Hello,

We are a small machine shop. We build facade-cleaning equipment to order, one contractor at a time, and we want to add a tethered cleaning drone: a multirotor that washes glass and cladding while a ground unit feeds it. We expect to sell about 50 a year.

The ground unit exists. It supplies 400 V DC at up to 5.6 kW, and warm purified water at 120 bar and 14 l/min through a G1/4 thread. Cable and filled hose meet in one ring under the aircraft. They weigh 5.2 kg at working height, and a snag can pull 150 N.

It will fly above pavements. One failed motor must not bring it down. For gusts it needs lift of at least 1.5 times its loaded weight. If ground power fails, it needs three minutes of powered flight to land. A stop button on the ground must cut the rotors whatever the flight software is doing. The nozzle must sit at least 250 mm ahead of anything that spins, and the pilot needs a view from the wall ahead to straight down.

Ready to fly, it may be 2 m wide from side to side. For transport it must pass a 900 mm doorway on its own feet and stand no higher than 800 mm; the spray pipe may travel separately. Without that pipe and the hanging lines it should weigh 24 kg. It works in spray all day, so the control electronics need IP55.

Parts and labour should stay below €15,000 per aircraft, without the ground unit. We have €20,000 for tooling across the whole product, and nobody here works carbon fibre.

Please send us a design we can build from.

Regards,
Head of production

## Design

**What it lifts and what the structure sees**

I allow 25.4 kg for the aircraft with its spray lance. With 5.2 kg of hanging lines that makes 30.6 kg, or 300 N. Hover therefore takes 75 N at each of four corners. I size the structure for about twice that, 155 N a corner. For landing I take 3 g on the aircraft alone, 750 N.

**Eight rotors on four arms**

Four single rotors within 2 m could be large and efficient, but losing one means losing the aircraft. Eight separate arms would survive that. At 2 m, with 50 mm between discs, their rotors could be about 550 mm across, with more total disc area than I get here, but they need eight folds, eight looms and eight pods. I choose four arms with two opposed rotors each.

The pods stand on a 1,000 mm square and carry 736 mm propellers. That gives 1,736 mm from side to side and 264 mm between neighbouring discs. With one rotor dead, its diagonal can carry 50 N a pod and the other diagonal 100 N. No rotor then gives more than 50 N.

**Motor torque and blades**

Hover needs 1.65 N·m at 2,340 rpm from each direct-drive outrunner, against 2.4 N·m rated. At 50 N that rises to at least 1.65 × 50/37.5 = 2.2 N·m, close to the rating and well under the 4 N·m peak. Full thrust needs 3.5 N·m against a 4 N·m peak. Two sealed 6901 bearings carry each shaft, with their inner rings clamped on a spacer.

The 800 blades a year are the one family that earns moulds, one for each hand. They are glass-filled nylon round a brass bush. Each pivots on a 6 mm shoulder held in both hub and plate, so it can fold back along the arm. The blades untwist under load, so I estimate full thrust at 130 N a pod, still to be tested.

**An arm that lift holds shut**

An arm folding upwards would leave its lock to carry the lift. Mine fold down about a pin 24 mm below the tube's axis, so lift closes the joint. At 155 N and 382 mm the moment is 59 N·m. Even if the faces press only at the height of the tube's axis, 24 mm above the pin, that is 2.5 kN, or 44 MPa in a 6 mm pin in double shear. Folded, the stop lies close to the pin and a knock at the pod is multiplied there, so the pin is aged 17-4PH. Two captive M6 screws hold the arm's own weight.

The folded arm also sets the stance. The fold pin is 458 mm up, and the pod's lamp then hangs about 28 mm off the ground. Folded, the aircraft is about 800 mm wide over the blades and 680 mm high.

The arm tube is 30 × 2 mm aluminium. Its weak section is the 14 mm cable slot: 49 N·m on about 690 mm³ gives 72 MPa, against a yield near 275 MPa. Carbon tubes of the same sizes in arms and landing gear would save about 0.7 kg. They lose on price, and because this shop would have to drill and bond them.

**A box for a hub**

The arm roots are bolted and dowelled between two 3 mm aluminium plates. The moment there is 155 N × 514 mm = 80 N·m. Over 35 mm between the plates' middles it becomes 2.3 kN in each plate. Four milled webs close the plates into a box. Eight standoffs carry the belly plate below, where the avionics sit.

Foam gaskets, 3 mm thick and squeezed to 2 mm, seal the hub. A membrane vent keeps its barometer at outside pressure. The converter closes a hatch in the top plate. With the lid off, six screws free it, and the power board is reached and lifted out through the hatch.

**Power from the ground, reserve on board**

Hover takes 3.2 kW at the shafts. At 83% efficiency plus 40 W of avionics, that is 80 A at 49 V. The sealed converter gives 110 A, which matches the 5.6 kW supply.

Full thrust takes about 11.8 kW, or 280 A at a sagged 42 V. Two reserve packs on the same rail supply the rest, about 85 A each of their 90 A. That current sets their size more than the descent does: together they hold 12 Ah, about eight minutes of hover at 90 A.

If ground power fails at full thrust, the packs alone must give 280 / 2 = 140 A each, and packs made for 90 A only could switch off. Mine are specified to stand 140 A for 3 s. Within one second the flight controller holds the rotors to 180 A in all, which still lifts about 520 × (180/280)^(2/3) = 390 N, 1.3 times the loaded weight.

At full load the converter sheds about 225 W. A fan moving 20 l/s carries that off with a 9 K rise in the air. The upper housing is a wet air way round sealed units, with water traps at its inlets and drain slots at the foot of its side walls.

**One wire that stops everything**

Grounding a single wire latches off the converter and both packs. The button on the aircraft does it, and so does a stop receiver tripped from the ground by cable or radio. No flight software lies in that path.

In a plain line, one break could cut the converter or a pack off from its stop, and nobody would notice. The wire is therefore a ring that enters each unit by one pin and leaves by another, so one break leaves every unit connected. Before each flight the power board opens the ring at one point and sends a test current round it. If none returns, the flight controller doesn't start the motors. The ground stop is also tripped once. A plug that comes off the converter or a pack takes both pins, but also the unit's CAN line, and the flight controller then lands.

Each arm has one sleeved loom with power, throttles and lamp supply. Its flat plug is pulled before the arm folds.

**Water kept outside**

The lance runs under the belly, between the front rotors. Its nozzle is 326 mm ahead of their discs. An 8 × 1 mm stainless liner takes the pressure; at 120 bar its hoop stress is 43 MPa, against a yield near 205 MPa. The 25 mm aluminium tube round it carries the bending.

The jet pushes back with about 36 N (0.23 kg/s at 155 m/s). The lance slides in from the nose until a stop meets its guide, so the recoil seats it. A peg on the stop sets the fan's roll, and two thumb screws clamp the tail end.

A single lug under the centre would foul the lance. Two stainless lugs, 77 mm to each side, take a two-leg bridle. At 150 N each leg carries 85 N.

**Landing gear and camera**

The legs lean 20° onto skids 536 mm apart. If one skid takes the whole 750 N, each leg sees 46 N·m at its socket, or 74 MPa, before the cross braces help. Each leg also puts 375 N × 140 mm = 53 N·m into the 3 mm belly plate. Whether the plate stands that must be worked out before release; if not, it needs a doubler at each leg. A sealed servo tilts the camera from 20° up to 90° down. The 18 g camera needs a few mN·m of its 200.

The fitted lance passes about 24 mm lower than the lens, and under a camera on the centre line it would hide the middle of the view straight down. The lens sees 80° across. From its foot, 43 mm above the tube's axis, the tube stays out of the picture at 43 × tan 40° + 12.5 / cos 40° = 52 mm to the side. The camera stands 55 mm to the right.

**Making fifty a year**

- **Plates** are laser-cut and have no bends.
- **Round metal parts** are turned, and tubes are sawn and drilled in jigs, the arm tubes also slotted.
- **Pods, clamps and propeller hubs** are milled. Both halves of a pod are the same part.
- **Housings, ducts, tees and the camera's bracket** are sintered in PA12. That needs no tooling and allows hollow shapes, with 0.3 mm allowed at most fits.
- **Motors' active parts, converter, packs, controllers, sensors and plugs** are bought.

**Assembly and service**

Landing gear and belly plate come first, then avionics, hub shell, lower frame plate and power board. The top plate follows with its housing, then side housings with packs, converter and lid. The arms are pinned on last, and the propellers go on after the spin directions are checked. A bayonet cap at the tail opens the air way for cleaning and gives access to the service socket.

**Check against the brief**

- Width ready to fly, 2 m: met, 1,736 mm.
- Doorway 900 mm, height 800 mm: met, about 800 and 680 mm.
- Mass 24 kg: missed. The estimate is 24.3 kg, to be weighed; the changes below add to it, and packs that stand 140 A may. Carbon tubes would save about 0.7 kg at a price, which leaves 0.4 kg for all that; if it weighs more, 24 kg is missed even with carbon. Will you pay for them, bought in ready drilled, or accept the weight?
- Lift 1.5 times loaded weight: 4 × 130 / 300 = 1.7 by estimate; to be tested. Without ground power it is only 1.3 after the first second. Holding 1.5 there too takes packs, plugs and board terminals for 280 × (450/520)^1.5 / 2 = 113 A each, which would also give room at full thrust; that stays open.
- One motor lost: most other motors come close to their continuous rating; heating and control are to be tested.
- Three minutes without ground power: about eight by capacity; to be tested, also with power lost at full thrust.
- Supply 400 V, 5.6 kW: met in hover, which draws about 4.1 kW. At 110 A the converter draws 110 × 49 / 0.96 = 5.6 kW, with nothing left for loss in the cable; its input limit must be set lower by that loss.
- Water 120 bar, 14 l/min, G1/4: met by calculation. Each liner is tried at 180 bar.
- Hanging lines 5.2 kg, snag 150 N: carried at the lugs; flight under a snag is to be tested.
- Nozzle 250 mm ahead: met, 326 mm.
- Camera view: met. The tilt covers 20° up to 90° down, and straight down the fitted lance stays outside the picture.
- Ground stop: provided without flight software, but missed once a signal plug is off; to be tested.
- IP55: to be tested. Some seams rely on sealant.
- €15,000 and €20,000 tooling: not costed; parts, labour hours and the two blade moulds must be priced before release. Aluminium tube and plate, printed housings, shared pod halves and moulds for the blades alone serve them.

Weak spots: the stop receiver hangs on one plug, which is tried before each flight but not watched in the air, a converter or pack whose signal plug comes off can't be cut from the ground, so that only flight software then lands the aircraft, the arm looms have no fuses of their own, and the packs have little current to spare at full thrust. A folded arm has no catch, and a hand must hold it while it is unlocked. The lance also moves the centre of mass about 20 mm forward. Looms, folds and stop plugs can't stay as they are; three needs are still missed:

- Each rotor needs its own fused feed from the power board, for 280 / 8 = 35 A, and the arm a larger plug. The fuses must blow before the packs switch off. The places of eight fuses and their terminals on the board have to be worked out, and how fast fuses and packs act in a short.
- Each fold needs a catch that holds the arm, out or folded, without its screws. Its place has to be worked out, since fork and tongue overlap only round the hinge pin, and its strength against a knock at the pod.
- The doubled stop cores of converter, packs and stop receiver must be split between two plugs for each unit, on the power board and at the receiver, and both of the receiver's plugs must carry its 5 V supply. One plug coming off then leaves the unit on the ring and the receiver powered. The places of the added plugs have to be worked out.

The model that follows does not have these three changes yet. It must not be released for building until rotor feeds, arm catches and split stop plugs are in it.

design.py (build123d, millimetres) builds the pieces and their assembly, and ends with product, the parts list, where each made piece names the folder of its shop programs. Its other words: bodies: what moves as one, the first standing still; joins: how the copies of a body hold; joints: a tree, each at 0 in the pose drawn; stops: copies that meet at the end of a range; cables: drawn only; order: each copy with the way it comes from, and how far; show: about six seconds of the product at work; beside: lies by the product; carries: the load of its use; yearly: how many are made in a year; spec: the ratings, loads, sizes and flows of such a product; drives: what moves each axis; tools: tool points with their payload; balances: it walks, flies, swims or balances; tolerances: datums, sizes and fits that matter, by piece. Part 1 of 4:

FILE: design.py
"""Tethered facade-washing multirotor: four folding arms, eight coaxial rotors. The nose is at +y."""
import math

from build123d import *


# ---- Layout
POD_PITCH = 1000
POD_R = POD_PITCH / math.sqrt(2)
ARM_Z = 482
ARM_ANGLES = (225, 315, 45, 135)
ROTOR_ANGLES = (-9, -21, -12, -1, 8, -3, -26, -33)
ROTOR_SPINS = (1, -1, -1, 1, 1, -1, -1, 1)  # 1: anticlockwise from above
LEAD_IN = 0.5
PITCH = {2: 0.4, 3: 0.5, 4: 0.7, 5: 0.8, 6: 1.0, 8: 1.25}
CLEAR = {2: 2.4, 3: 3.4, 4: 4.5, 5: 5.5, 6: 6.6, 8: 9}
TAPPING_PILOT = 2.7
GLUE_GAP, TUBE_GAP, RETAINER_GAP = 0.1, 0.2, 0.03  # on the diameter: machined seats, raw tube, pins and bearings set in retaining compound

# ---- Motor; heights from the middle of the pod
MOTOR_D = 88
BASE_D, BASE_Z0, BASE_Z1, BASE_TOP = 79, 20, 28, 50
BASE_SPIGOT_D, BASE_SPIGOT_Z, BASE_BOSS_D, BASE_WAIST_D = 28, 18.5, 36, 21
BASE_SCREW_PCD, BASE_VENT_W, BASE_VENT_R, BASE_VENTS = 50, 16, 28, (0, 90, 180)  # the vents run out to the rim, for air and water
LEAD_R, LEAD_NOTCH, LEAD_HOLE, LEAD_SLEEVE, PHASE_LEAD_D = 33, 14, 9, 12, 3.6  # three leads of 2.5 mm2, set in sealant
BEARING_BORE, BEARING_D, BEARING_W, BEARING_LAND = 12, 24, 6, 15.6  # 6901
JOURNAL_PLAY = 0.01  # ground g6. The Shaft screw clamps both inner rings and their spacer, and the outer rings' compound cures with them clamped.
BEARING_Z = (25, BASE_TOP - BEARING_W)
STATOR_D, STATOR_BORE, STATOR_Z0, STATOR_STACK, SLOTS, POLES = 80, 32, 37.5, 14, 36, 42
RING_D, RING_Z0, RING_Z1, RING_LAP = 86, 34, 55, 3
SKIRT_Z0, BELL_INSIDE_D = 29, 82
BELL_Z0, BELL_Z1, BELL_BOSS_D, BELL_BOSS_Z = 56.5, 60, 40, 61
BELL_WINDOWS, BELL_WINDOW_R, BELL_WINDOW_W, BELL_WINDOW_ARC = 6, 30, 13, 24
SHAFT_Z0, SHAFT_FLANGE_D, SHAFT_FLANGE_Z, SPIGOT_D, SPIGOT_TOP = 25.5, 30, 52, 14, 63.5
SHAFT_THREAD, SHAFT_CAP_T, SPACER_BORE, SPACER_L = 9.5, 2, 12.1, BEARING_Z[1] - BEARING_Z[0] - BEARING_W

# ---- Propeller
HUB_PCD, HUB_W, HUB_T, HUB_PAD_L, HUB_PLATE_T = 22, 26, 7.6, 25, 2.5
PIVOT_R, PIVOT_D, BLADE_ROOT_T, BLADE_WASHER_T, BLADE_FOLD = 26, 6, 4.4, 0.5, 92
BLADE_BOLT, BLADE_BUSH = (10, 6), (6.1, 12)  # shoulder and thread; bore and outside
PIVOT_SPRING, PIVOT_SPRING_H = (6.2, 12.5, 0.35), 0.5  # disc spring DIN 2093, 0.8 free: about 145 N on the friction washers
HUB_GAP = BLADE_ROOT_T + 2 * BLADE_WASHER_T + PIVOT_SPRING_H
PIVOT_SEAT, PIVOT_REAM = (6.05, BLADE_BOLT[0] - HUB_PLATE_T - HUB_GAP), 6.03  # the shoulder is borne in hub and plate, and tightened on its seat
SEAT_POSITION, REAM_POSITION = 0.03, 0.05  # true position of the pivot holes in hub and plate, so that any plate goes on any hub
HUB_TOP = BELL_BOSS_Z + HUB_T + HUB_GAP
BLADE_Z = BELL_BOSS_Z + HUB_T + BLADE_WASHER_T + BLADE_ROOT_T / 2
# From the pivot: station, leading edge, trailing edge, pitch angle, thickness, edge land, camber, rise
BLADE_ROWS = [
    (18, 13, -13, 0, BLADE_ROOT_T, 3.6, 0, 0),
    (36, 14, -16, 7, 4.3, 2.8, 0.3, 0),
    (56, 17, -27, 16, 4.3, 1.8, 1.4, 0.5),
    (78, 20, -41, 20, 4.3, 1.3, 2.6, 1),
    (100, 21, -47, 20, 4.3, 1.1, 3.2, 1.5),
    (130, 21, -43, 18, 4.1, 1.0, 3.2, 2),
    (170, 20, -36, 15, 3.8, 1.0, 2.8, 2.5),
    (215, 18, -31, 12, 3.4, 1.0, 2.4, 3),
    (258, 16, -26, 10, 3.0, 1.0, 2.0, 3),
    (294, 13, -22, 9, 2.6, 1.0, 1.5, 3),
    (318, 9, -20, 8, 2.2, 1.0, 1.0, 3.5),
    (332, 2, -19, 7, 2.0, 1.1, 0.6, 5.5),
    (342, -9, -19, 6, 1.8, 1.2, 0.2, 10),
]

# ---- Pod; x points outward
DRUM_D, DRUM_WALL = 87, 3
POD_LUG_R, POD_LUG_D, POD_LUG_H, POD_FILLET = 47.5, 8, 8, 3.2
NECK_D, NECK_START, NECK_END, NECK_BLEND = 36, -45, -98, 6.5
NECK_LUG_X, NECK_LUG_Y, SPOT_FACE_D = (-68, -88), 21.5, 6.5
TUBE_STOP, POD_DOWEL_X, POD_PASSAGE, NECK_RELIEF = -46, -80, (22, 10), 0.5
POD_LAMP_NOTCH, POD_LAMP_D = (12, 5), 20
ESC_SIZE, FEED_D, THROTTLE_LEAD_D = (58, 27, 12), 4.5, 2  # feeds of 4 mm2; a throttle lead is a twisted pair, signal and return
POD_DRAIN_D, POD_DRAIN_Z, HEADED_PIN = 2.5, 15.5, (3, 5, 5, 1)  # shank and head

# ---- Arm; x runs outward from the fold
FOLD_R, FOLD_RANGE = 325, 90
ARM_D, ARM_WALL, TUBE_START = 30, 2, 4
ARM_LENGTH = round(POD_R + TUBE_STOP - FOLD_R - TUBE_START)
HEAD_D, HEAD_FILLET = 41, 4.5
LOCK_Y, LOCK_BOSS_D, LOCK_NUT_D, LOCK_NUT_HEAD, LOCK_THREAD = 27, 14, 9, 13, 16
LOCK_SCREW_L, LOCK_KNOB = 50, (14, 16)
LOCK_SCREW_THREAD, LOCK_WAIST_D, LOCK_KEY, LOCK_KEEPER = 12, 4.6, 5, 6  # captive behind a short thread in the Arm socket
PIN_Z, PIN_D, KNUCKLE_R, KNUCKLE_W, RAMP_START = -24, 6, 8, 32, 12
TONGUE_W, BUSH_D, BUSH_FLANGE, FORK_W, FORK_DEPTH = 14, 8, 1, 16.2, 8.3
FORK_STOP_Z, SEAL_SQUEEZE, ROOT_SEAL = -27, 0.5, (32, 7, 22)  # the seal's diameter, thickness and depth
RELIEF_DEPTH, RELIEF_Z, RELIEF_R = 8.5, -15, 2.6
ROOT_HEAD_L, ROOT_D, ROOT_NECK_END, ROOT_END = 46, 40, -106.5, -157
ROOT_BORE, ROOT_BORE_L, ROOT_CABLE_BORE = 30, 102, 14
ROOT_SCREWS = [(x, y) for x in (-145, -119) for y in (-8.5, 8.5)]
ROOT_SLOT_X, CABLE_SLOT = -68, (44, 14)
SOCKET_HEAD_L, SOCKET_L, SOCKET_SLEEVE_D, CROSS_PIN_X = 37, 52, 36, 44
TUBE_SLOT_X, TUBE_DRAIN_X, DRAIN_D, GLAND_SLOPE = 78, 58, 3, 28
LOOM_D, LOOM_RISE = 12, 29
LOOM_PLUG, LOOM_PLUG_X, LOOM_PLUG_L, LOOM_PLUG_NOSE, LOOM_PLUG_PULL = (36, 16), -50, 30, (31, 11, 12), 20  # a flat plug of the AS150U's size
ROOT_DOWEL_X, ROOT_DOWEL, ROOT_DOWEL_DEPTH, ROOT_DOWEL_HOLE = -132, (6, 8), 5, 6.2

# ---- Hub. With the Lid off, six screws free the Converter from its hatch. The Power board lies under the hatch and lifts out through it; the avionics lie under the board.
PLATE_T, ROOT_H = 3, 32
BELLY_Z = 401
GASKET_T, GASKET_FITTED, GASKET_W, SHELL_FOOT_D = 3, 2, 4, 7
BELLY_TOP = BELLY_Z + PLATE_T
LOWER_Z, UPPER_Z = ARM_Z - ROOT_H / 2 - PLATE_T, ARM_Z + ROOT_H / 2
DECK_Z = UPPER_Z + PLATE_T
HUB_X, HUB_Y, HUB_NOSE_Y, HUB_WALL, LEDGE_Z = 143, 185, 130, 2.5, 452
TONGUE_X, TONGUE_Y, PRINT_GAP = 80, 106, 0.3
TUB_PLAN = [(TONGUE_X, -HUB_Y), (106, -181), (HUB_X, -150), (HUB_X, 112), (125, HUB_NOSE_Y)]
WAIST_PLAN = [(HUB_X, TONGUE_Y), (104, TONGUE_Y), (TONGUE_X, 130), (TONGUE_X, HUB_Y)]
DECK_PLAN = [(HUB_X, 112), (170, 139), (124, HUB_Y)]
STANDOFF_D, STANDOFFS = 8, [(70, -150), (122, -55), (122, 55), (80, 105)]
TUB_SCREWS = [(96, -173), (116, 121)]
WEB_AT, WEB_SIZE, WEB_SCREWS, WEB_WINDOWS = 132, (200, 8), (-90, -30, 30, 90), (46, 22, (-60, 0, 60))  # shear webs between the frame plates
CORNER_SCREW, CORNER_LAMP, CORNER_LAMP_Y = (112, -170), (5, 19, 30), -32.5
STATUS_LAMP_Z, STATUS_LAMP_D, BUTTON_AT, BUTTON_D, BUTTON_BOSS_D = 476, 10, (130, -176, 436), 16, 24
PACK_PLUG_Z, PACK_PLUG, PACK_PLUG_RIM, PACK_PLUG_DEPTH = 476, (36, 16), 3, 10
HATCH, HATCH_SEAL = (128, 184), 9
BOARD_SIZE, BOARD_T, BOARD_CORNER, BOARD_LIFT = (120, 160), 1.6, 8, 5
BOARD_SCREWS = [(sx * x, sy * y) for x, y in ((54, 34), (18, 74)) for sx in (-1, 1) for sy in (-1, 1)]
# Terminals as (plus, minus) and plugs on the board, those of the arms for the front right corner
ARM_POSTS, PACK_POSTS, FEED_POSTS = ((50, 57), (35, 71)), ((51, 10), (51, -10)), [((-6, y), (-22, y)) for y in (-12, -28)]
PLUGS = {"arm": (52, 44), "corner": (35, 57), "pack": (51, 23), "converter": (-37, -6), "signals": (0, -74), "avionics": (-19, -61), "status": (0, -61), "button": (12, -61),
         "stop": (-37, -24), "radar": (0, 74), "camera": (-12, 63), "servo": (12, 63)}
LOWER_WINDOWS = [(0, 0, 92, 128), (0, -106, 168, 36), (0, 106, 130, 36), (0, 158, 130, 28), (-89, 0, 46, 86), (89, 0, 46, 86)]
COAX_SOCKETS, DATA_SOCKETS, COAX_SOCKET_D, DATA_SOCKET_D = [(72, -117), (-72, -117)], [(52, -117), (18, -148)], 6.4, 8  # compass and service
DRAINS, DRAIN_VALVE_D = [(-104, -30), (104, 30)], 8
HUB_VENT_AT, HUB_VENT_D, HUB_VENT_PITCH, HUB_VENT_L = (0, -105), 32, 1.5, 10  # M32x1.5
HUB_VENT_BORE, HUB_VENT_FLATS, HUB_VENT_HEAD, HUB_VENT_NUT_H = 24, 38, 12, 5
THIN_LEAD_D, POWER_LEAD_D = 3, 8
INLET_AT, ALTIMETER_AT, UNIT_SCREW_PITCH = (-46, -118), (56, -70), 32
EARTH_AT, EARTH_TAG_L, EARTH_TAG_T = (-92, -118), 15, 0.8
CONTROLLER_AT, RADIO_AT, RECEIVER_AT, STOP_RECEIVER_AT = (0, -30), (-52, 46), (52, 43), (-56, -50)
# Tether and hose hang on a two-leg bridle whose ring lies under the lance and the centre of mass; it belongs to the tether.
ANCHOR_X, ANCHOR_SIZE, ANCHOR_NOSE_R, BRIDLE_RING_Z = 77, (30, 8, 22), 8, 240
ANCHOR_EYE, ANCHOR_EYE_Z, ANCHOR_SCREWS = 8, ANCHOR_NOSE_R - ANCHOR_SIZE[2], [(-10, 0), (10, 0)]

# ---- Upper housing
HOUSING_X, HOUSING_Y, HOUSING_WALL, LID_TOP, LID_EDGE = 113, 178, 2.5, 631, 3
HOUSING_PLAN = [(HOUSING_X, 155), (96, 172), (77, HOUSING_Y)]
SEAM = [(130, 568), (106, 568), (98, 578), (96, 596), (88, 603)]
LID_PANEL_W, LID_PANEL_TOP, LID_RIB_W, LID_RIB_TOP = 138, 635, 52, 641
CAP_Z, CAP_D, CAP_T, CAP_POCKET = 549, 90, 9, 6.5
CAP_RECESS, CAP_GRIP = [(-32, 10), (14, 28), (25, 27), (33, -5)], [(-21, 7), (8, 17), (17, 26), (22, 24), (19, -3)]  # each is half of a figure, repeated about the centre
CAP_SPIGOT_D, CAP_LUG_R, CAP_LUG_ARC, CAP_LUGS, CAP_FLANGE_T, CAP_TURN, CAP_GASKET = 70, 38.5, 24, 3, 3, 45, (82, 89)  # bayonet
VENT_SLOT_AT, VENT_SLOT = (71, 596), (9, 3)
HOUSING_SCREWS = [(x, y) for x in (-104, 104) for y in (-40, 100)] + [(x, y) for x in (-70, 70) for y in (-169, 169)]
CLASP_Y, CLASP_Z, CLASP_SIZE, CLASP_SCREW_Z = 143, 550, (12, 20, 94), (559, 604)
MAST_Y, MAST_SCREWS = -110, [(y, z) for y in (-17.5, 17.5) for z in (520, 552)]
MAST_PAD_T, MAST_PAD_W, MAST_PAD_TOP, MAST_FOOT_T, MAST_BORE = 12, 44, 558, 4, 12
MAST_ROWS = [(510, 128, 22), (530, 135, 25), (560, 144, 26), (586, 150, 27), (604, 150, 28)]  # height, centre, diameter
BRACKET_Y, BRACKET_SIZE, BRACKET_EAR, BRACKET_SCREW_X = -152, (56, 18, 18), (6, 9), 12
# Air comes in by a water trap in each side wall, runs aft, then forward through the Converter's fins under the Air duct, and leaves by a louvre in the nose.
CONVERTER_SIZE, CONVERTER_FLANGE, FIN_H = (150, 210, 84), (178, 4), 32
CONVERTER_SCREWS = [(x, y) for x in (-83, 83) for y in (-85, 0, 85)]
OUTPUT_GLANDS, INPUT_GLAND, GLAND_DROP = (42, -50, 38), (-50, 78, 16), 15  # place and width, under the Converter and inside its gasket
DUCT_WALL, DUCT_SCREWS = 2, [(x, y) for x in (-72, 72) for y in (-80, 80)]
FAN_SIZE, FAN_T, FAN_PITCH, FAN_SEAT, FAN_Y, FAN_Z = 80, 25, 71.5, 6, 143, 554
TRAP_X, TRAP_Y, TRAP_L, TRAP_TOP, LOUVRE_OUT, SCUPPER = 92, 30, 116, 560, 12, (12, 3)

# ---- Side housings: height, outer face, half length, corner radius
HOOD_ROWS = [(BELLY_TOP, 252, 113, 22), (414, 259, 118, 26), (440, 266, 117, 32), (462, 269, 105, 36), (481, 269, 93, 36), (497, 265, 76, 34), (507, 254, 52, 28)]
HOOD_WALL, HOOD_SEAM_X, HOOD_SCREWS = 2.5, 260, [(x, y) for x in (156, 232) for y in (-102, 102)]
PACK_SIZE, PACK_X, PACK_PAD = (76, 150, 80), 192, (60, 120, GASKET_T)
PACK_FLOOR_L, PACK_FLOOR_T, PACK_FLOOR_Z, FLOOR_SCREWS = 176, 1.5, BELLY_TOP + 3, [(x, y) for x in (-16, 16) for y in (-82, 82)]
PACK_Z = PACK_FLOOR_Z + PACK_FLOOR_T

GEAR_D, GEAR_WALL = 25, 1.5
SKID_X, SKID_Z, SKID_L = 268, 16, 680
LEG_Y, LEG_LEAN, LEG_L, LEG_SEAT = 85, 20, 378, 16
LEG_TOP_X = SKID_X - (BELLY_Z - SKID_Z) * math.tan(math.radians(LEG_LEAN))
LEG_SPAN = (BELLY_Z - SKID_Z) / math.cos(math.radians(LEG_LEAN))
LEG_SOCKET_D, LEG_SOCKET_L, LEG_FLANGE_D, LEG_FLANGE_T, LEG_PIN_AT = 30, 53, 42, 14, 25
LEG_SCREWS = [(x, y) for x in (-8, 7) for y in (-12, 12)]
TEE_D, TEE_BORE, LEG_TEE_L, PINCH_AT, PINCH_W = 31, GEAR_D + PRINT_GAP, 56, (-19.5, 48), 14
BRACE_Y, BRACE_TEE_L, BRACE_BRANCH, BRACE_PIN_X = 205, 40, 32, 23.5
FERRULE_D, FERRULE_L, FERRULE_FLOOR, FERRULE_SPIGOT = 29, 22, 3, (18, 17)
BRACE_L, FERRULE_SCREW_Z, FERRULE_SCREW_HOLE = 2 * (SKID_X - BRACE_BRANCH - FERRULE_FLOOR), 10, 4.2
# A pin places and clocks each tee on its skid; the glue cures with the gear screwed to the Belly plate.
LEG_TEE_PIN_Y, TEE_PIN_HOLE = 22, 3.1

# ---- Lance and its clamps. For work the lance slides in from the nose, inlet first, until its stop meets the guide and the stop's peg sets the fan's roll.
# The tube's end is then flush with the clamp, and the jaw stands 0.4 off.
CLAMP_Y, CLAMP_W, CLAMP_T, CLAMP_SPLIT_Z, JAW_H = (-150, 45), 62, 16, 366, 18
CLAMP_SCREW_X, CLAMP_AXIS_Z, CLAMP_BORE, CLAMP_PINCH = 22, 371, 25.2, 0.6
GUIDE_T, ENTRY_CONE, STOP_D, STOP_L, STOP_PEG_X, STOP_PEG, STOP_PEG_HOLE = 26, 3, 30, 24, 21, (6, 8), 6.5
STOP_AT = CLAMP_Y[1] - CLAMP_Y[0] + (GUIDE_T + CLAMP_T) / 2
LANCE_D, LANCE_WALL, LANCE_L, LINER_D, LINER_WALL = 25, 1.5, 1290, 8, 1
FITTING_L, FITTING_PLUG, LINER_SEAT = 45, 25, 20
WELD_NECK, WEEP_AT = (11, 10), 60
G14_D, G14_PITCH, G14_DEPTH = 13.16, 1.337, 12  # ISO 228 G1/4
GUARD_D, GUARD_L, GUARDS = 54, 30, (1142, 1192, 1242)
COLLAR_D, COLLAR_L, COLLARS = 34, 24, (810, 860)
LANCE_FROM, LANCE_HEADING = (-644, 852), -20

# ---- Nose camera
TILT_X, TILT_Y, TILT_Z, TILT_RANGE = 55, 160, 426, (-90, 20)  # far enough aside to keep the lance out of the picture straight down
SERVO_X, SERVO_SIZE, SERVO_SHAFT_BACK, SERVO_SCREW_PITCH = 20, (24, 23, 12), 5.5, 28
CAMERA_SIZE, CRADLE_T, CRADLE_X = (22, 24, 22), 3, 14
GIMBAL_SCREWS, RADAR_SIZE, RADAR_Z = [(TILT_X - 8, 426), (TILT_X + 42, 440)], (60, 14, 36), 476
RADAR_PAD, RADAR_EAR_T, RADAR_SCREWS = 7, 2.5, [(-35, 0), (35, 0)]

X, Y, Z = Vector(1, 0, 0), Vector(0, 1, 0), Vector(0, 0, 1)
ON_BASE = (Align.CENTER, Align.CENTER, Align.MIN)


# ---- Features that many pieces share
def polar(radius, angle):
    return radius * math.cos(math.radians(angle)), radius * math.sin(math.radians(angle))


def square(pcd):
    return [polar(pcd / 2, angle) for angle in (45, 135, 225, 315)]


def both_sides(points):
    return [*points, *[(-x, y) for x, y in reversed(points)]]


def all_round(quarter):
    return both_sides([*[(x, -y) for x, y in reversed(quarter)], *quarter])


def at_height(points, z):
    return [(x, y, z) for x, y in points]


def outline(points, radius=0, inset=0, plane=Plane.XY):
    """A closed polygon as a sketch, drawn in by inset, with rounded corners."""
    with BuildSketch(plane) as sketch:
        Polygon(*points, align=None)
        if inset:
            offset(amount=-inset, kind=Kind.INTERSECTION)
        if radius:
            fillet(sketch.vertices(), radius)
    return sketch.sketch


def prism(points, z0, z1, radius=0, inset=0, mode=Mode.ADD):
    return extrude(outline(points, radius, inset, Plane.XY.offset(z0)), z1 - z0, dir=Z, mode=mode)


def block(x0, x1, y0, y1, z0, z1, radius=0, mode=Mode.ADD):
    return prism([(x0, y0), (x1, y0), (x1, y1), (x0, y1)], z0, z1, radius, mode=mode)


def turned(profile, axis=Axis.Z, mode=Mode.ADD):
    """Revolves (radius, length) points about Z or X."""
    points = profile if axis == Axis.Z else [(along, r) for r, along in profile]
    return revolve(outline(points, plane=Plane.XZ), axis, mode=mode)


def pegs(starts, along, d, length, mode=Mode.ADD):
    with Locations(*[Plane(start, z_dir=along) for start in starts]):
        Cylinder(d / 2, length, align=ON_BASE, mode=mode)


def holes(starts, along, d, depth):
    pegs(starts, along, d, depth, Mode.SUBTRACT)


def tap_drill_depth(d, depth):
    return depth + 2 * PITCH[d]


def tapped(starts, along, d, depth):
    """Blind threads, with the tap drill's run-out beyond them."""
    holes(starts, along, d, depth)
    holes(starts, along, d - PITCH[d], tap_drill_depth(d, depth))


def lead_in(starts, along, d, size=LEAD_IN):
    with Locations(*[Plane(start, z_dir=along) for start in starts]):
        Cone(d / 2 + size, d / 2 - LEAD_IN, size + LEAD_IN, align=ON_BASE, mode=Mode.SUBTRACT)


def stadium(x, y, length, width, z0, z1, rotation=0, mode=Mode.ADD):
    with BuildSketch(Plane.XY.offset(z0)) as sketch:
        with Locations((x, y)):
            SlotOverall(length, width, rotation)
    extrude(sketch.sketch, z1 - z0, mode=mode)


def sector(r0, r1, z0, z1, start, arc, mode=Mode.ADD):
    """Part of a ring about Z."""
    revolve(Rot(0, 0, start) * outline([(r0, z0), (r1, z0), (r1, z1), (r0, z1)], plane=Plane.XZ), Axis.Z, arc, mode=mode)


def inside_corners(sketch):
    """The sharp re-entrant corners of a sketch, which a cutter leaves round."""
    face = sketch.faces()[0]
    around = lambda v: sum(face.is_inside((v.X + dx, v.Y + dy, 0)) for dx, dy in (polar(0.05, a + 5) for a in range(0, 360, 10)))
    return [v for v in sketch.vertices() if around(v) > 19]


def make_ring(bore, d, length):
    with BuildPart() as ring:
        Cylinder(d / 2, length, align=ON_BASE)
        Hole(bore / 2)
    return ring.part


# ---- Motor
def base_outside():
    spigot, seat, c = (BASE_SPIGOT_D - GLUE_GAP) / 2, (STATOR_BORE - GLUE_GAP) / 2, LEAD_IN
    return [(spigot - c, BASE_SPIGOT_Z), (spigot, BASE_SPIGOT_Z + c), (spigot, BASE_Z0), (BASE_D / 2, BASE_Z0), (BASE_D / 2, BASE_Z1 - c), (BASE_D / 2 - c, BASE_Z1),
            (BASE_BOSS_D / 2, BASE_Z1), (BASE_BOSS_D / 2, STATOR_Z0), (seat, STATOR_Z0), (seat, BASE_TOP - c), (seat - c, BASE_TOP)]


def base_inside():
    seat, waist, c = (BEARING_D + RETAINER_GAP) / 2, BASE_WAIST_D / 2, 0.3
    low, high = BEARING_Z[0] + BEARING_W, BEARING_Z[1]
    return [(seat + c, BASE_SPIGOT_Z), (seat, BASE_SPIGOT_Z + c), (seat, low), (waist, low), (waist, high), (seat, high), (seat, BASE_TOP - c), (seat + c, BASE_TOP)]


def make_motor_base():
    with BuildPart() as base:
        turned(base_outside() + base_inside()[::-1])
        holes(at_height(square(BASE_SCREW_PCD), BASE_Z0), Z, 4, BASE_Z1 - BASE_Z0)
        for angle in BASE_VENTS:
            stadium(*polar(BASE_VENT_R + BASE_VENT_W / 2, angle), 2 * BASE_VENT_W, BASE_VENT_W, BASE_Z0, BASE_Z1, angle, Mode.SUBTRACT)
        stadium(0, -LEAD_R - LEAD_NOTCH, 3 * LEAD_NOTCH, LEAD_NOTCH, BASE_Z0, BASE_Z1, 90, Mode.SUBTRACT)
    return base.part


def make_lead_cover():
    width, inner, outer, top = LEAD_NOTCH - PRINT_GAP, MOTOR_D / 2 + 1, MOTOR_D / 2 + 3, 33
    with BuildPart() as cover:
        pegs([(0, -LEAD_R, BASE_Z0)], Z, width, BASE_Z1 - BASE_Z0)
        block(-width / 2, width / 2, -outer, -LEAD_R, BASE_Z0, BASE_Z1)
        block(-width / 2 - 1.5, width / 2 + 1.5, -outer, -inner, BASE_Z0, top, 0.8)
        pegs([(0, -LEAD_R, BASE_Z0)], -Z, LEAD_SLEEVE - 0.5, DRUM_WALL)
        holes([(0, -LEAD_R, BASE_Z1)], -Z, LEAD_HOLE, BASE_Z1)
    return cover.part


def make_stator():
    yoke_r, tip_r, end_turn = 27, STATOR_D / 2 - 2, 3
    with BuildPart() as stator:
        with BuildSketch(Plane.XY.offset(STATOR_Z0)):
            Circle(STATOR_D / 2)
            Circle(tip_r, mode=Mode.SUBTRACT)
            Circle(yoke_r)
            Circle(STATOR_BORE / 2, mode=Mode.SUBTRACT)
        extrude(amount=STATOR_STACK)
        with BuildSketch(Plane.XY.offset(STATOR_Z0 - end_turn)):
            with PolarLocations((yoke_r + tip_r) / 2, SLOTS):
                Rectangle(tip_r - yoke_r + 1, 4)
        extrude(amount=STATOR_STACK + 2 * end_turn)
    return stator.part


def make_magnet_ring():
    iron_r, magnet_r = RING_D / 2 - 1.2, STATOR_D / 2 + 0.4
    with BuildPart() as ring:
        turned([(iron_r, RING_Z0), (RING_D / 2, RING_Z0), (RING_D / 2, RING_Z1), (iron_r, RING_Z1)])
        with BuildSketch(Plane.XY.offset(STATOR_Z0)):
            with PolarLocations(magnet_r + 0.8, POLES):
                Rectangle(1.6, 5)
        extrude(amount=STATOR_STACK)
    return ring.part


BELL_RIM, RING_SEAT_R = RING_Z1 - RING_LAP, (RING_D + GLUE_GAP) / 2


def bell_outside():
    r = MOTOR_D / 2
    return [(r, BELL_RIM), (r, BELL_Z1 - 1), (r - 1, BELL_Z1), (BELL_BOSS_D / 2 + 1, BELL_Z1), (BELL_BOSS_D / 2, BELL_BOSS_Z)]


def bell_inside():
    seat, cup, bore, c = RING_SEAT_R, BELL_INSIDE_D / 2, SPIGOT_D / 2, 0.3
    return [(seat + c, BELL_RIM), (seat, BELL_RIM + c), (seat, RING_Z1), (cup, RING_Z1), (cup, BELL_Z0), (bore + c, BELL_Z0), (bore, BELL_Z0 + c), (bore, BELL_BOSS_Z)]


def bell_window():
    with BuildSketch(Plane.XY.offset(BELL_Z0)) as window:
        SlotArc(Edge.make_circle(BELL_WINDOW_R, start_angle=-BELL_WINDOW_ARC / 2, end_angle=BELL_WINDOW_ARC / 2), BELL_WINDOW_W)
    return window.sketch


def make_bell():
    with BuildPart() as bell:
        turned(bell_outside() + bell_inside()[::-1])
        for k in range(BELL_WINDOWS):
            extrude(Rot(0, 0, 360 * k / BELL_WINDOWS) * bell_window(), BELL_BOSS_Z - BELL_Z0, dir=Z, mode=Mode.SUBTRACT)
        holes(at_height(square(HUB_PCD), BELL_Z0), Z, CLEAR[3], BELL_BOSS_Z - BELL_Z0)
    return bell.part


def skirt_inside():
    seat, top, c = RING_SEAT_R, RING_Z0 + RING_LAP, 0.3
    return [(seat + c, top), (seat, top - c), (seat, RING_Z0), (BELL_INSIDE_D / 2, RING_Z0), (BELL_INSIDE_D / 2, SKIRT_Z0)]


def make_skirt():
    with BuildPart() as skirt:
        turned([(MOTOR_D / 2, SKIRT_Z0), (MOTOR_D / 2, RING_Z0 + RING_LAP), *skirt_inside()])
    return skirt.part


def shaft_outside(stock=0):
    journal, spigot, flange, c = (BEARING_BORE - JOURNAL_PLAY) / 2 + stock, SPIGOT_D / 2 + 0.015, SHAFT_FLANGE_D / 2, LEAD_IN
    return [(journal - c, SHAFT_Z0), (journal, SHAFT_Z0 + c), (journal, BASE_TOP), (BEARING_LAND / 2, BASE_TOP), (BEARING_LAND / 2, SHAFT_FLANGE_Z), (flange, SHAFT_FLANGE_Z),
            (flange, BELL_Z0), (spigot, BELL_Z0), (spigot, SPIGOT_TOP - c), (spigot - c, SPIGOT_TOP)]


def make_shaft():
    """Pressed into the Bell over two guide pins in its flange, which bring the screw holes in line. The rotor is then balanced with epoxy in the Bell."""
    with BuildPart() as shaft:
        turned([(0, SHAFT_Z0), *shaft_outside(), (0, SPIGOT_TOP)])
        tapped([(0, 0, SHAFT_Z0)], Z, 4, SHAFT_THREAD)
        holes(at_height(square(HUB_PCD), SHAFT_FLANGE_Z), Z, 3, BELL_Z0 - SHAFT_FLANGE_Z)
    return shaft.part


def make_shaft_cap():
    """Clamps the inner rings against the shaft's shoulder, and carries no torque."""
    return make_ring(CLEAR[4], BEARING_LAND, SHAFT_CAP_T)


def make_bearing_spacer():
    with BuildPart() as spacer:
        add(make_ring(SPACER_BORE, BEARING_LAND, SPACER_L))
        for z, along in ((0, Z), (SPACER_L, -Z)):
            lead_in([(0, 0, z)], along, SPACER_BORE, 0.3)
    return spacer.part


# ---- Propeller
PIVOTS = [(-PIVOT_R, 0), (PIVOT_R, 0)]
HUB_PILOT_D, HUB_PILOT_DEPTH = SPIGOT_D + 0.1, 3


def make_prop_hub():
    with BuildPart() as hub:
        stadium(0, 0, 2 * PIVOT_R + HUB_W, HUB_W, BELL_BOSS_Z, BELL_BOSS_Z + HUB_T)
        block(-HUB_PAD_L / 2, HUB_PAD_L / 2, -HUB_W / 2, HUB_W / 2, BELL_BOSS_Z, HUB_TOP)
        holes([(0, 0, BELL_BOSS_Z)], Z, HUB_PILOT_D, HUB_PILOT_DEPTH)
        lead_in([(0, 0, BELL_BOSS_Z)], Z, HUB_PILOT_D)
        holes(at_height(square(HUB_PCD), BELL_BOSS_Z), Z, CLEAR[3], HUB_TOP - BELL_BOSS_Z)
        holes(at_height(PIVOTS, BELL_BOSS_Z), Z, 5, HUB_T)
        holes(at_height(PIVOTS, BELL_BOSS_Z + HUB_T), -Z, *PIVOT_SEAT)
    return hub.part


def make_hub_plate(pivot_d=PIVOT_REAM):
    with BuildPart() as plate:
        with BuildSketch():
            SlotOverall(2 * PIVOT_R + HUB_W, HUB_W)
            with Locations(*square(HUB_PCD)):
                Circle(CLEAR[3] / 2, mode=Mode.SUBTRACT)
            with Locations(*PIVOTS):
                Circle(pivot_d / 2, mode=Mode.SUBTRACT)
        extrude(amount=HUB_PLATE_T)
    return plate.part


def blade_line(row, hand, side):
    """Points from the leading to the trailing edge: side 1 is the back, -1 the face, 0 the camber line."""
    x, lead, trail, angle, thick, land, camber, rise = row
    points = []
    for t in (0, 0.1, 0.25, 0.45, 0.65, 0.85, 1):
        y = lead + (trail - lead) * t
        fullness = 6.75 * t * (1 - t) ** 2 * 0.6 + 4 * t * (1 - t) * 0.42
        z = rise + y * math.tan(math.radians(angle)) + camber * 4 * t * (1 - t)
        points.append(Vector(x, hand * y, z + side * (land + (thick - land) * fullness) / 2 * 0.98))
    return points


def blade_section(row, hand):
    back, face = blade_line(row, hand, 1), blade_line(row, hand, -1)
    return Face(Wire([Edge.make_spline(back), Edge.make_line(back[-1], face[-1]), Edge.make_spline(face[::-1]), Edge.make_line(face[0], back[0])]))


def make_blade(hand=1):
    """Moulded round its bush, and paired with a blade of the same static moment."""
    with BuildPart() as blade:
        with BuildSketch():
            Circle(HUB_W / 2)
            Rectangle(BLADE_ROWS[0][0], HUB_W, align=(Align.MIN, Align.CENTER))
            Circle(BLADE_BUSH[1] / 2, mode=Mode.SUBTRACT)
        extrude(amount=BLADE_ROOT_T / 2, both=True)
        loft([blade_section(row, hand) for row in BLADE_ROWS])
    return blade.part


def make_blade_ccw():
    return make_blade(1)


def make_blade_cw():
    return make_blade(-1)


def make_blade_bush():
    return make_ring(*BLADE_BUSH, BLADE_ROOT_T)


def make_pivot_spring():
    bore, d, t = PIVOT_SPRING
    with BuildPart() as spring:
        turned([(bore / 2, PIVOT_SPRING_H - t), (d / 2, 0), (d / 2, t), (bore / 2, PIVOT_SPRING_H)])
    return spring.part


# ---- Pod
DRUM_LUGS = square(2 * POD_LUG_R)
NECK_LUGS = [(x, side * NECK_LUG_Y) for x in NECK_LUG_X for side in (1, -1)]
POD_SCREWS = [(x, y) for x, y in DRUM_LUGS + NECK_LUGS if y > 0]
POD_THREADS = [(x, -y) for x, y in POD_SCREWS]


def pod_plan(drum_lugs):
    with BuildSketch() as plan:
        Circle(DRUM_D / 2)
        Rectangle(-NECK_END, NECK_D, align=(Align.MAX, Align.CENTER))
        with Locations(*[(x, 0) for x in NECK_LUG_X]):
            SlotCenterToCenter(2 * NECK_LUG_Y, POD_LUG_D, 90)
        for angle in (45, 135) if drum_lugs else ():
            SlotCenterToCenter(2 * POD_LUG_R, POD_LUG_D, angle)
        fillet(inside_corners(plan), POD_FILLET)
    return plan.sketch


def neck_waste():
    """What lies above the neck's round back and its flanges, seen from its end."""
    with BuildSketch() as neck:
        Circle(NECK_D / 2)
        Rectangle(DRUM_D, 2 * POD_LUG_H)
        fillet(inside_corners(neck), NECK_BLEND)
    with BuildSketch(Plane.YZ.offset(NECK_END)) as waste:
        Rectangle(DRUM_D - 2, DRUM_D)
        add(neck.sketch, mode=Mode.SUBTRACT)
    return waste.sketch


def make_pod_half():
    floor = BASE_Z0 - DRUM_WALL
    with BuildPart() as half:
        extrude(pod_plan(True), POD_LUG_H, dir=Z)
        extrude(pod_plan(False), BASE_Z0, dir=Z)
        extrude(neck_waste(), NECK_START - NECK_END, dir=X, mode=Mode.SUBTRACT)
        block(NECK_END, NECK_START, -DRUM_D / 2, DRUM_D / 2, 0, NECK_RELIEF, mode=Mode.SUBTRACT)
        holes([(0, 0, 0)], Z, DRUM_D - 2 * DRUM_WALL, floor)
        holes([(NECK_END, 0, 0)], X, ARM_D, TUBE_STOP - NECK_END)
        block(TUBE_STOP - 5, 0, -POD_PASSAGE[0] / 2, POD_PASSAGE[0] / 2, 0, POD_PASSAGE[1], mode=Mode.SUBTRACT)
        block(0, DRUM_D, -POD_LAMP_NOTCH[0] / 2, POD_LAMP_NOTCH[0] / 2, 0, POD_LAMP_NOTCH[1], mode=Mode.SUBTRACT)
        holes([(0, 0, floor)], Z, BASE_SPIGOT_D, DRUM_WALL)
        lead_in([(0, 0, BASE_Z0)], -Z, BASE_SPIGOT_D)
        holes(at_height(square(BASE_SCREW_PCD), floor), Z, CLEAR[4], DRUM_WALL)
        holes([(0, -LEAD_R, floor)], Z, LEAD_SLEEVE, DRUM_WALL)
        holes([(POD_DOWEL_X, 0, 0)], Z, 3 + RETAINER_GAP, BASE_Z0)
        holes([(0, DRUM_D / 2, POD_DRAIN_Z)], -Y, POD_DRAIN_D, 2 * DRUM_WALL)
        holes(at_height(NECK_LUGS, POD_LUG_H), Z, SPOT_FACE_D, BASE_Z0)
        holes(at_height(POD_SCREWS, 0), Z, CLEAR[3], POD_LUG_H)
        holes(at_height(POD_THREADS, 0), Z, 3, POD_LUG_H)
    return half.part


def make_pod_lamp():
    inner, outer, (w, h) = DRUM_D / 2 - DRUM_WALL - 0.9, DRUM_D / 2, POD_LAMP_NOTCH
    with BuildPart() as lamp:
        pegs([(outer, 0, 0)], X, POD_LAMP_D, 4)
        fillet(lamp.edges().sort_by(Axis.X)[-1], 3.5)
        block(inner, outer, -w / 2 + 0.1, w / 2 - 0.1, -h + 0.1, h - 0.1)
        block(inner - 3, inner, -8, 8, -7, 7)
    return lamp.part


def make_unit(size, radius=3):
    """The case of a bought unit, standing on z = 0."""
    with BuildPart() as unit:
        block(-size[0] / 2, size[0] / 2, -size[1] / 2, size[1] / 2, 0, size[2], radius)
    return unit.part


# ---- Arm and fold
def head_section(web):
    """The fold's section: a barrel, two lock bosses and a web down to the knuckle."""
    with BuildSketch() as section:
        Circle(HEAD_D / 2)
        SlotCenterToCenter(2 * LOCK_Y, LOCK_BOSS_D)
        Rectangle(web, KNUCKLE_R - PIN_Z, align=(Align.CENTER, Align.MAX))
        fillet(inside_corners(section), HEAD_FILLET)
    return Plane.YZ * section.sketch


def ramp(way, length):
    """What is cut away under the web, behind the knuckle."""
    low = PIN_Z - KNUCKLE_R
    return outline([(way * RAMP_START, low), (way * length, -HEAD_D / 2 - 1), (way * length, low)], plane=Plane.XZ)


LOCKS = [(0, -LOCK_Y, 0), (0, LOCK_Y, 0)]
ROOT_THREAD = 8.5


def fork_floor():
    return outline([(-FORK_W / 2, FORK_STOP_Z), (FORK_W / 2, FORK_STOP_Z), (FORK_W / 2, -4), (-FORK_W / 2, -4)], 3, plane=Plane.YZ)


def make_arm_root():
    tail, c = ROOT_D / 2, LEAD_IN
    with BuildPart() as root:
        extrude(head_section(KNUCKLE_W), ROOT_HEAD_L, dir=-X)
        extrude(ramp(-1, ROOT_HEAD_L), KNUCKLE_W, both=True, mode=Mode.SUBTRACT)
        pegs([(0, -KNUCKLE_W / 2, PIN_Z)], Y, 2 * KNUCKLE_R, KNUCKLE_W)
        turned([(0, ROOT_END), (tail - c, ROOT_END), (tail, ROOT_END + c), (tail, -ROOT_HEAD_L), (0, -ROOT_HEAD_L)], Axis.X)
        for side in (1, -1):
            block(ROOT_END, ROOT_NECK_END, -tail, tail, *sorted((side * ROOT_H / 2, side * ROOT_H)), mode=Mode.SUBTRACT)
            tapped(at_height(ROOT_SCREWS, side * ROOT_H / 2), -side * Z, 4, ROOT_THREAD)
            holes([(ROOT_DOWEL_X, 0, side * ROOT_H / 2)], -side * Z, ROOT_DOWEL[0] + GLUE_GAP, ROOT_DOWEL_DEPTH)
        holes([(0, 0, 0)], -X, ROOT_BORE, ROOT_BORE_L)
        holes([(0, 0, 0)], -X, ROOT_SEAL[0], ROOT_SEAL[2])
        lead_in([(0, 0, 0)], -X, ROOT_SEAL[0])
        holes([(0, 0, 0)], -X, ROOT_CABLE_BORE, -ROOT_END)
        # the folded arm stops on the fork's floor, which is sunk round the knuckle
        block(-KNUCKLE_R, KNUCKLE_R, -FORK_W / 2, FORK_W / 2, PIN_Z - KNUCKLE_R, 0, mode=Mode.SUBTRACT)
        extrude(fork_floor(), FORK_DEPTH, dir=-X, mode=Mode.SUBTRACT)
        holes([(0, -KNUCKLE_W / 2, PIN_Z)], Y, PIN_D, KNUCKLE_W)
        lead_in([(0, -KNUCKLE_W / 2, PIN_Z)], Y, PIN_D)
        holes(LOCKS, -X, LOCK_NUT_D, ROOT_HEAD_L)
        lead_in([(-ROOT_HEAD_L, y, 0) for _, y, _ in LOCKS], X, LOCK_NUT_D)
        stadium(ROOT_SLOT_X, 0, *CABLE_SLOT, 0, HEAD_D, mode=Mode.SUBTRACT)
    return root.part


def make_root_seal():
    """Drawn at its free diameter."""
    (d, t, _), lip = ROOT_SEAL, ROOT_SEAL[0] / 2 + SEAL_SQUEEZE
    with BuildPart() as seal:
        turned([(0, 0), (d / 2 - LEAD_IN, 0), (lip, 1), (lip, t), (d / 2 - 2, t), (d / 2 - 2, 2), (0, 2)])
    return seal.part


def knuckle_relief(side):
    """The room beside the tongue for one cheek of the fork."""
    return outline([(side * TONGUE_W / 2, RELIEF_Z), (side * HEAD_D, RELIEF_Z), (side * HEAD_D, -HEAD_D), (side * TONGUE_W / 2, -HEAD_D)], RELIEF_R, plane=Plane.YZ)


def socket_inside():
    bore, c = (ARM_D + TUBE_GAP) / 2, LEAD_IN
    return [(bore + c, SOCKET_L), (bore, SOCKET_L - c), (bore, TUBE_START)]


def make_arm_socket():
    sleeve = SOCKET_SLEEVE_D / 2
    with BuildPart() as socket:
        extrude(head_section(TONGUE_W), SOCKET_HEAD_L, dir=X)
        extrude(ramp(1, SOCKET_HEAD_L), KNUCKLE_W, both=True, mode=Mode.SUBTRACT)
        for side in (1, -1):
            extrude(knuckle_relief(side), RELIEF_DEPTH, dir=X, mode=Mode.SUBTRACT)
        pegs([(0, -TONGUE_W / 2, PIN_Z)], Y, 2 * KNUCKLE_R, TONGUE_W)
        turned([(0, SOCKET_HEAD_L), (sleeve, SOCKET_HEAD_L), (sleeve, SOCKET_L - 1), (sleeve - 1, SOCKET_L), (0, SOCKET_L)], Axis.X)
        turned([(0, SOCKET_L), *socket_inside(), (0, TUBE_START)], Axis.X, Mode.SUBTRACT)
        holes([(0, -TONGUE_W / 2, PIN_Z)], Y, BUSH_D, TONGUE_W)
        for side in (1, -1):
            lead_in([(0, side * TONGUE_W / 2, PIN_Z)], -side * Y, BUSH_D)
        holes(LOCKS, X, CLEAR[6], SOCKET_HEAD_L - LOCK_KEEPER)
        holes(LOCKS, X, 6, SOCKET_HEAD_L)
        holes([(CROSS_PIN_X, -sleeve, 0)], Y, 4 + RETAINER_GAP, SOCKET_SLEEVE_D)
    return socket.part


ARM_DOWEL_X, ARM_DOWEL_HOLE, ARM_PIN_HOLE = POD_R + POD_DOWEL_X - FOLD_R, 3.1, 4.1


def make_arm_tube():
    with BuildPart() as tube:
        pegs([(TUBE_START, 0, 0)], X, ARM_D, ARM_LENGTH)
        holes([(TUBE_START, 0, 0)], X, ARM_D - 2 * ARM_WALL, ARM_LENGTH)
        stadium(TUBE_SLOT_X, 0, *CABLE_SLOT, 0, ARM_D, mode=Mode.SUBTRACT)
        holes([(CROSS_PIN_X, -ARM_D / 2, 0)], Y, ARM_PIN_HOLE, ARM_D)
        holes([(ARM_DOWEL_X, 0, -ARM_D / 2)], Z, ARM_DOWEL_HOLE, ARM_D)
        holes([(TUBE_DRAIN_X, 0, 0)], -Z, DRAIN_D, ARM_D)
    return tube.part


GLAND_WAY, GLAND_AT = Vector(1, 0, 0).rotate(Axis.Y, GLAND_SLOPE), Vector(TUBE_SLOT_X, 0, ARM_D / 2)


def make_cable_guard():
    """Covers the tube's slot; the loom is set in its gland with sealant."""
    rim, top, mouth = 3, ARM_D / 2 + 3.5, 12
    with BuildPart() as guard:
        stadium(TUBE_SLOT_X, 0, CABLE_SLOT[0] + 2 * rim, CABLE_SLOT[1] + 2 * rim, 0, top)
        fillet(guard.faces().sort_by(Axis.Z)[-1].edges(), 1.2)
        pegs([GLAND_AT - mouth * GLAND_WAY], GLAND_WAY, LOOM_D + 5, 2 * mouth)
        holes([GLAND_AT - 3 * mouth * GLAND_WAY], GLAND_WAY, LOOM_D + 0.6, 6 * mouth)
        holes([(0, 0, 0)], X, ARM_D + GLUE_GAP, ARM_LENGTH)
    return guard.part


def flat_plug(x, width, height, z=0):
    with BuildSketch(Plane.YZ.offset(x)) as section:
        with Locations((0, z)):
            RectangleRounded(width, height, 0.4 * height)
    return section.sketch


def make_loom_socket():
    """An elbow that is bonded into the root's slot and closes it."""
    (w, h), (nose_w, nose_h, nose_l) = LOOM_PLUG, LOOM_PLUG_NOSE
    back, knee = ROOT_SLOT_X - CABLE_SLOT[0] / 2 - 2, LOOM_PLUG_X - nose_l - 2
    with BuildPart() as socket:
        extrude(outline([(back, ROOT_BORE / 2), (LOOM_PLUG_X, ROOT_BORE / 2), (LOOM_PLUG_X, LOOM_RISE + h / 2), (knee, LOOM_RISE + h / 2), (back, ROOT_D / 2 + 4)], plane=Plane.XZ), w / 2, both=True)
        fillet(socket.edges().filter_by(lambda edge: edge.center().Z > LOOM_RISE and abs(edge.center().Y) > 1), 5)
        holes([(0, 0, 0)], -X, ROOT_D + GLUE_GAP, -ROOT_END)
        stadium(ROOT_SLOT_X, 0, CABLE_SLOT[0] - TUBE_GAP, CABLE_SLOT[1] - TUBE_GAP, ROOT_BORE / 2, ROOT_D / 2 + 0.5)
        extrude(flat_plug(LOOM_PLUG_X, nose_w + 0.1, nose_h + 0.1, LOOM_RISE), nose_l + 0.5, dir=-X, mode=Mode.SUBTRACT)
    return socket.part


def make_loom_plug():
    nose_w, nose_h, nose_l = LOOM_PLUG_NOSE
    with BuildPart() as plug:
        extrude(flat_plug(0, nose_w, nose_h), nose_l, dir=-X)
        chamfer(plug.faces().sort_by(Axis.X)[0].edges(), LEAD_IN)
        extrude(flat_plug(0, *LOOM_PLUG), LOOM_PLUG_L / 2, dir=X)
        loft([flat_plug(LOOM_PLUG_L / 2, *LOOM_PLUG), flat_plug(LOOM_PLUG_L, LOOM_D + 3, LOOM_D + 2)])
    return plug.part


PIN_PRESS, BUSH_PLAY = 0.02, 0.05
PIN_HEAD, PIN_L, PIN_GROOVE, PIN_GROOVE_AT = (8, 2), KNUCKLE_W + 3, (5, 0.75), KNUCKLE_W + 0.1  # the groove takes a clip DIN 6799 5


def pin_shank():
    r, c = (PIN_D + PIN_PRESS) / 2, 0.4
    return [(r - c, PIN_L), (r, PIN_L - c), (r, 0)]


def make_hinge_pin():
    """From bar that is sold aged, condition H1025."""
    (head_d, head_h), (groove_d, groove_w) = PIN_HEAD, PIN_GROOVE
    with BuildPart() as pin:
        turned([(0, PIN_L), *pin_shank(), (head_d / 2, 0), (head_d / 2, -head_h), (0, -head_h)])
        with Locations((0, 0, PIN_GROOVE_AT)):
            add(make_ring(groove_d, head_d, groove_w), mode=Mode.SUBTRACT)
    return pin.part


def make_hinge_bush():
    bore = (PIN_D + PIN_PRESS + BUSH_PLAY) / 2
    with BuildPart() as bush:
        turned([(bore, -6), (BUSH_D / 2, -6), (BUSH_D / 2, 0), (6, 0), (6, BUSH_FLANGE - LEAD_IN), (6 - LEAD_IN, BUSH_FLANGE), (bore + 0.3, BUSH_FLANGE), (bore, BUSH_FLANGE - 0.3)])
    return bush.part


LOCK_NUT_L = ROOT_HEAD_L - 1


def lock_nut_outside():
    r, head, c = (LOCK_NUT_D - GLUE_GAP) / 2, LOCK_NUT_HEAD / 2, LEAD_IN
    return [(head - 1, -LOCK_NUT_HEAD), (head, 1 - LOCK_NUT_HEAD), (head, 0), (r, 0), (r, LOCK_NUT_L - c), (r - c, LOCK_NUT_L)]


def make_lock_nut():
    with BuildPart() as nut:
        turned([(0, -LOCK_NUT_HEAD), *lock_nut_outside(), (0, LOCK_NUT_L)])
        tapped([(0, 0, LOCK_NUT_L)], -Z, 6, LOCK_THREAD)
    return nut.part

def make_thumb_screw(d, length, knob_d, knob_h, neck_h=0):
    with BuildPart() as screw:
        pegs([(0, 0, neck_h)], Z, knob_d, knob_h)
        chamfer(screw.edges().sort_by(Axis.Z)[-1], 1)
        with BuildSketch(Plane.XY.offset(neck_h + 1)):
            with PolarLocations(knob_d / 2, 12):
                Circle(0.7)
        extrude(amount=knob_h, mode=Mode.SUBTRACT)
        if neck_h:
            pegs([(0, 0, 0)], Z, 2 * d, neck_h)
        pegs([(0, 0, 0)], -Z, d, length)
    return screw.part


def make_lock_screw():
    """Run in by its knurl, and tightened with a hex key."""
    with BuildPart() as screw:
        add(make_thumb_screw(LOCK_WAIST_D, LOCK_SCREW_L, *LOCK_KNOB))
        pegs([(0, 0, -LOCK_SCREW_L)], Z, 6, LOCK_SCREW_THREAD)
        chamfer(screw.edges().sort_by(Axis.Z)[0], LEAD_IN)
        with BuildSketch(Plane.XY.offset(LOCK_KNOB[1])):
            RegularPolygon(LOCK_KEY / 2, 6, major_radius=False)
        extrude(amount=-LOCK_KEY, mode=Mode.SUBTRACT)
    return screw.part


# ---- Hub
def on_arm(points, angle):
    """Points beside the fold, as they lie in the hub's plan."""
    c, s = polar(1, angle)
    return [((FOLD_R + x) * c - y * s, (FOLD_R + x) * s + y * c) for x, y in points]


def either_side(at, pitch=UNIT_SCREW_PITCH):
    return [(at[0] - pitch / 2, at[1]), (at[0] + pitch / 2, at[1])]


ROOT_HOLES = [p for angle in ARM_ANGLES for p in on_arm(ROOT_SCREWS, angle)]
CORNER_HOLES = all_round([(CORNER_SCREW[0], -CORNER_SCREW[1])])
LEG_HOLES = [(sx * (LEG_TOP_X + x), sy * LEG_Y + y) for sx in (1, -1) for sy in (-1, 1) for x, y in LEG_SCREWS]
CLAMP_HOLES = [(side * CLAMP_SCREW_X, y) for y in CLAMP_Y for side in (-1, 1)]
UNIT_HOLES = either_side(INLET_AT) + either_side(ALTIMETER_AT)
ANCHOR_HOLES = [(side * ANCHOR_X + x, y) for side in (1, -1) for x, y in ANCHOR_SCREWS]
WEB_HOLES = [p for side in (1, -1) for u in WEB_SCREWS for p in ((u, side * WEB_AT), (side * WEB_AT, u))]


def pierce(points, d):
    with Locations(*points):
        Circle(d / 2, mode=Mode.SUBTRACT)


def make_belly_plate():
    _, wing_x, wing_y, wing_r = HOOD_ROWS[0]
    with BuildPart() as plate:
        with BuildSketch():
            add(outline(both_sides(TUB_PLAN), 6, 1))
            RectangleRounded(2 * wing_x - 2, 2 * wing_y - 2, wing_r)
            pierce(both_sides(STANDOFFS) + LEG_HOLES + CLAMP_HOLES + ANCHOR_HOLES + both_sides(HOOD_SCREWS) + both_sides(TUB_SCREWS) + [EARTH_AT], CLEAR[4])
            pierce(UNIT_HOLES, CLEAR[3])
            pierce([INLET_AT], 20.4)
            pierce([ALTIMETER_AT], 9)
            pierce(DRAINS, DRAIN_VALVE_D)
            pierce([HUB_VENT_AT], HUB_VENT_D + TUBE_GAP)
        extrude(amount=PLATE_T)
    return plate.part


def make_gasket():
    """At its free thickness; the shell's four feet let it be squeezed by a third."""
    with BuildPart() as gasket:
        with BuildSketch():
            add(outline(both_sides(TUB_PLAN), 6, 1))
            add(outline(both_sides(TUB_PLAN), 3, GASKET_W), mode=Mode.SUBTRACT)
            with Locations(*both_sides(TUB_SCREWS)):
                Circle(7)
            pierce(both_sides(TUB_SCREWS), SHELL_FOOT_D + PRINT_GAP)
        extrude(amount=GASKET_T)
    return gasket.part


def frame_plate_openings():
    pierce(ROOT_HOLES + WEB_HOLES, CLEAR[4])
    pierce(CORNER_HOLES, 3.8)
    pierce([p for angle in ARM_ANGLES for p in on_arm([(ROOT_DOWEL_X, 0)], angle)], ROOT_DOWEL_HOLE)


def make_lower_plate(board_thread=3):
    notch = HUB_WALL + PRINT_GAP
    with BuildPart() as plate:
        with BuildSketch():
            Polygon(*all_round(DECK_PLAN), align=None)
            with Locations((0, HUB_Y), (0, -HUB_Y)):
                Rectangle(2 * (TONGUE_X + PRINT_GAP), 2 * notch, mode=Mode.SUBTRACT)
            with Locations((HUB_X, 0), (-HUB_X, 0)):
                Rectangle(2 * notch, 2 * (TONGUE_Y + PRINT_GAP), mode=Mode.SUBTRACT)
            frame_plate_openings()
            pierce(both_sides(STANDOFFS), CLEAR[4])
            pierce(BOARD_SCREWS, board_thread)
            for x, y, width, length in LOWER_WINDOWS:
                with Locations((x, y)):
                    RectangleRounded(width, length, 10, mode=Mode.SUBTRACT)
        extrude(amount=PLATE_T)
    return plate.part


CLINCH_HOLE, HATCH_R = 5.4, 6


def make_upper_plate():
    with BuildPart() as plate:
        with BuildSketch():
            Polygon(*all_round(DECK_PLAN), align=None)
            RectangleRounded(*HATCH, HATCH_R, mode=Mode.SUBTRACT)
            frame_plate_openings()
            pierce(CONVERTER_SCREWS, CLINCH_HOLE)
            pierce(HOUSING_SCREWS, 3.8)
            pierce(COAX_SOCKETS, COAX_SOCKET_D + TUBE_GAP)
            pierce(DATA_SOCKETS, DATA_SOCKET_D + TUBE_GAP)
        extrude(amount=PLATE_T)
    return plate.part


def make_hatch_gasket():
    """At its free thickness; the Converter's six feet let it be squeezed by a third."""
    with BuildPart() as gasket:
        with BuildSketch():
            RectangleRounded(HATCH[0] + 2 * HATCH_SEAL, HATCH[1] + 2 * HATCH_SEAL, HATCH_R + HATCH_SEAL)
            RectangleRounded(*HATCH, HATCH_R, mode=Mode.SUBTRACT)
        extrude(amount=GASKET_T)
    return gasket.part


WEB_THREAD = 8.5


def web_windows():
    width, height, places = WEB_WINDOWS
    with BuildSketch(Plane.XZ) as windows:
        with Locations(*[(u, 0) for u in places]):
            RectangleRounded(width, height, 7)
    return windows.sketch


def make_shear_web():
    """Four of them close the frame plates to a box, and the leads pass their windows."""
    length, t = WEB_SIZE
    with BuildPart() as web:
        Box(length, t, ROOT_H)
        extrude(web_windows(), t, both=True, mode=Mode.SUBTRACT)
        for side in (1, -1):
            tapped([(u, 0, side * ROOT_H / 2) for u in WEB_SCREWS], -side * Z, 4, WEB_THREAD)
    return web.part


def make_bulkhead(d, flats):
    """A sealed coupler through the deck, with a socket at each end: its collar lies under the plate."""
    with BuildPart() as coupler:
        with BuildSketch():
            RegularPolygon(flats / 2, 6, major_radius=False)
        extrude(amount=-2)
        pegs([(0, 0, -9)], Z, d, 22)
    return coupler.part


def make_panel_nut(d, flats, height=2.5):
    with BuildPart() as nut:
        with BuildSketch():
            RegularPolygon(flats / 2, 6, major_radius=False)
        extrude(amount=height)
        Hole(d / 2)
    return nut.part


def make_hub_vent():
    """Its membrane passes air but no water, and keeps the sealed hub and its barometer at the outside pressure. Its head lies under the Belly plate."""
    with BuildPart() as vent:
        with BuildSketch():
            RegularPolygon(HUB_VENT_FLATS / 2, 6, major_radius=False)
        extrude(amount=-HUB_VENT_HEAD)
        pegs([(0, 0, 0)], Z, HUB_VENT_D, HUB_VENT_L)
        holes([(0, 0, 0)], Z, HUB_VENT_BORE, HUB_VENT_L)
    return vent.part


def make_drain_valve():
    r = DRAIN_VALVE_D / 2
    with BuildPart() as valve:
        turned([(0, -5), (1.5, -5), (r + 1.5, -1), (r + 1.5, 0), (r, 0), (r, PLATE_T), (r + 1, PLATE_T), (r, PLATE_T + 0.8), (2.5, PLATE_T + 0.8), (2.5, 0), (0, -4)])
    return valve.part


STANDOFF_L, STANDOFF_THREAD, STANDOFF_EDGE = LOWER_Z - BELLY_TOP, 8.5, 0.3
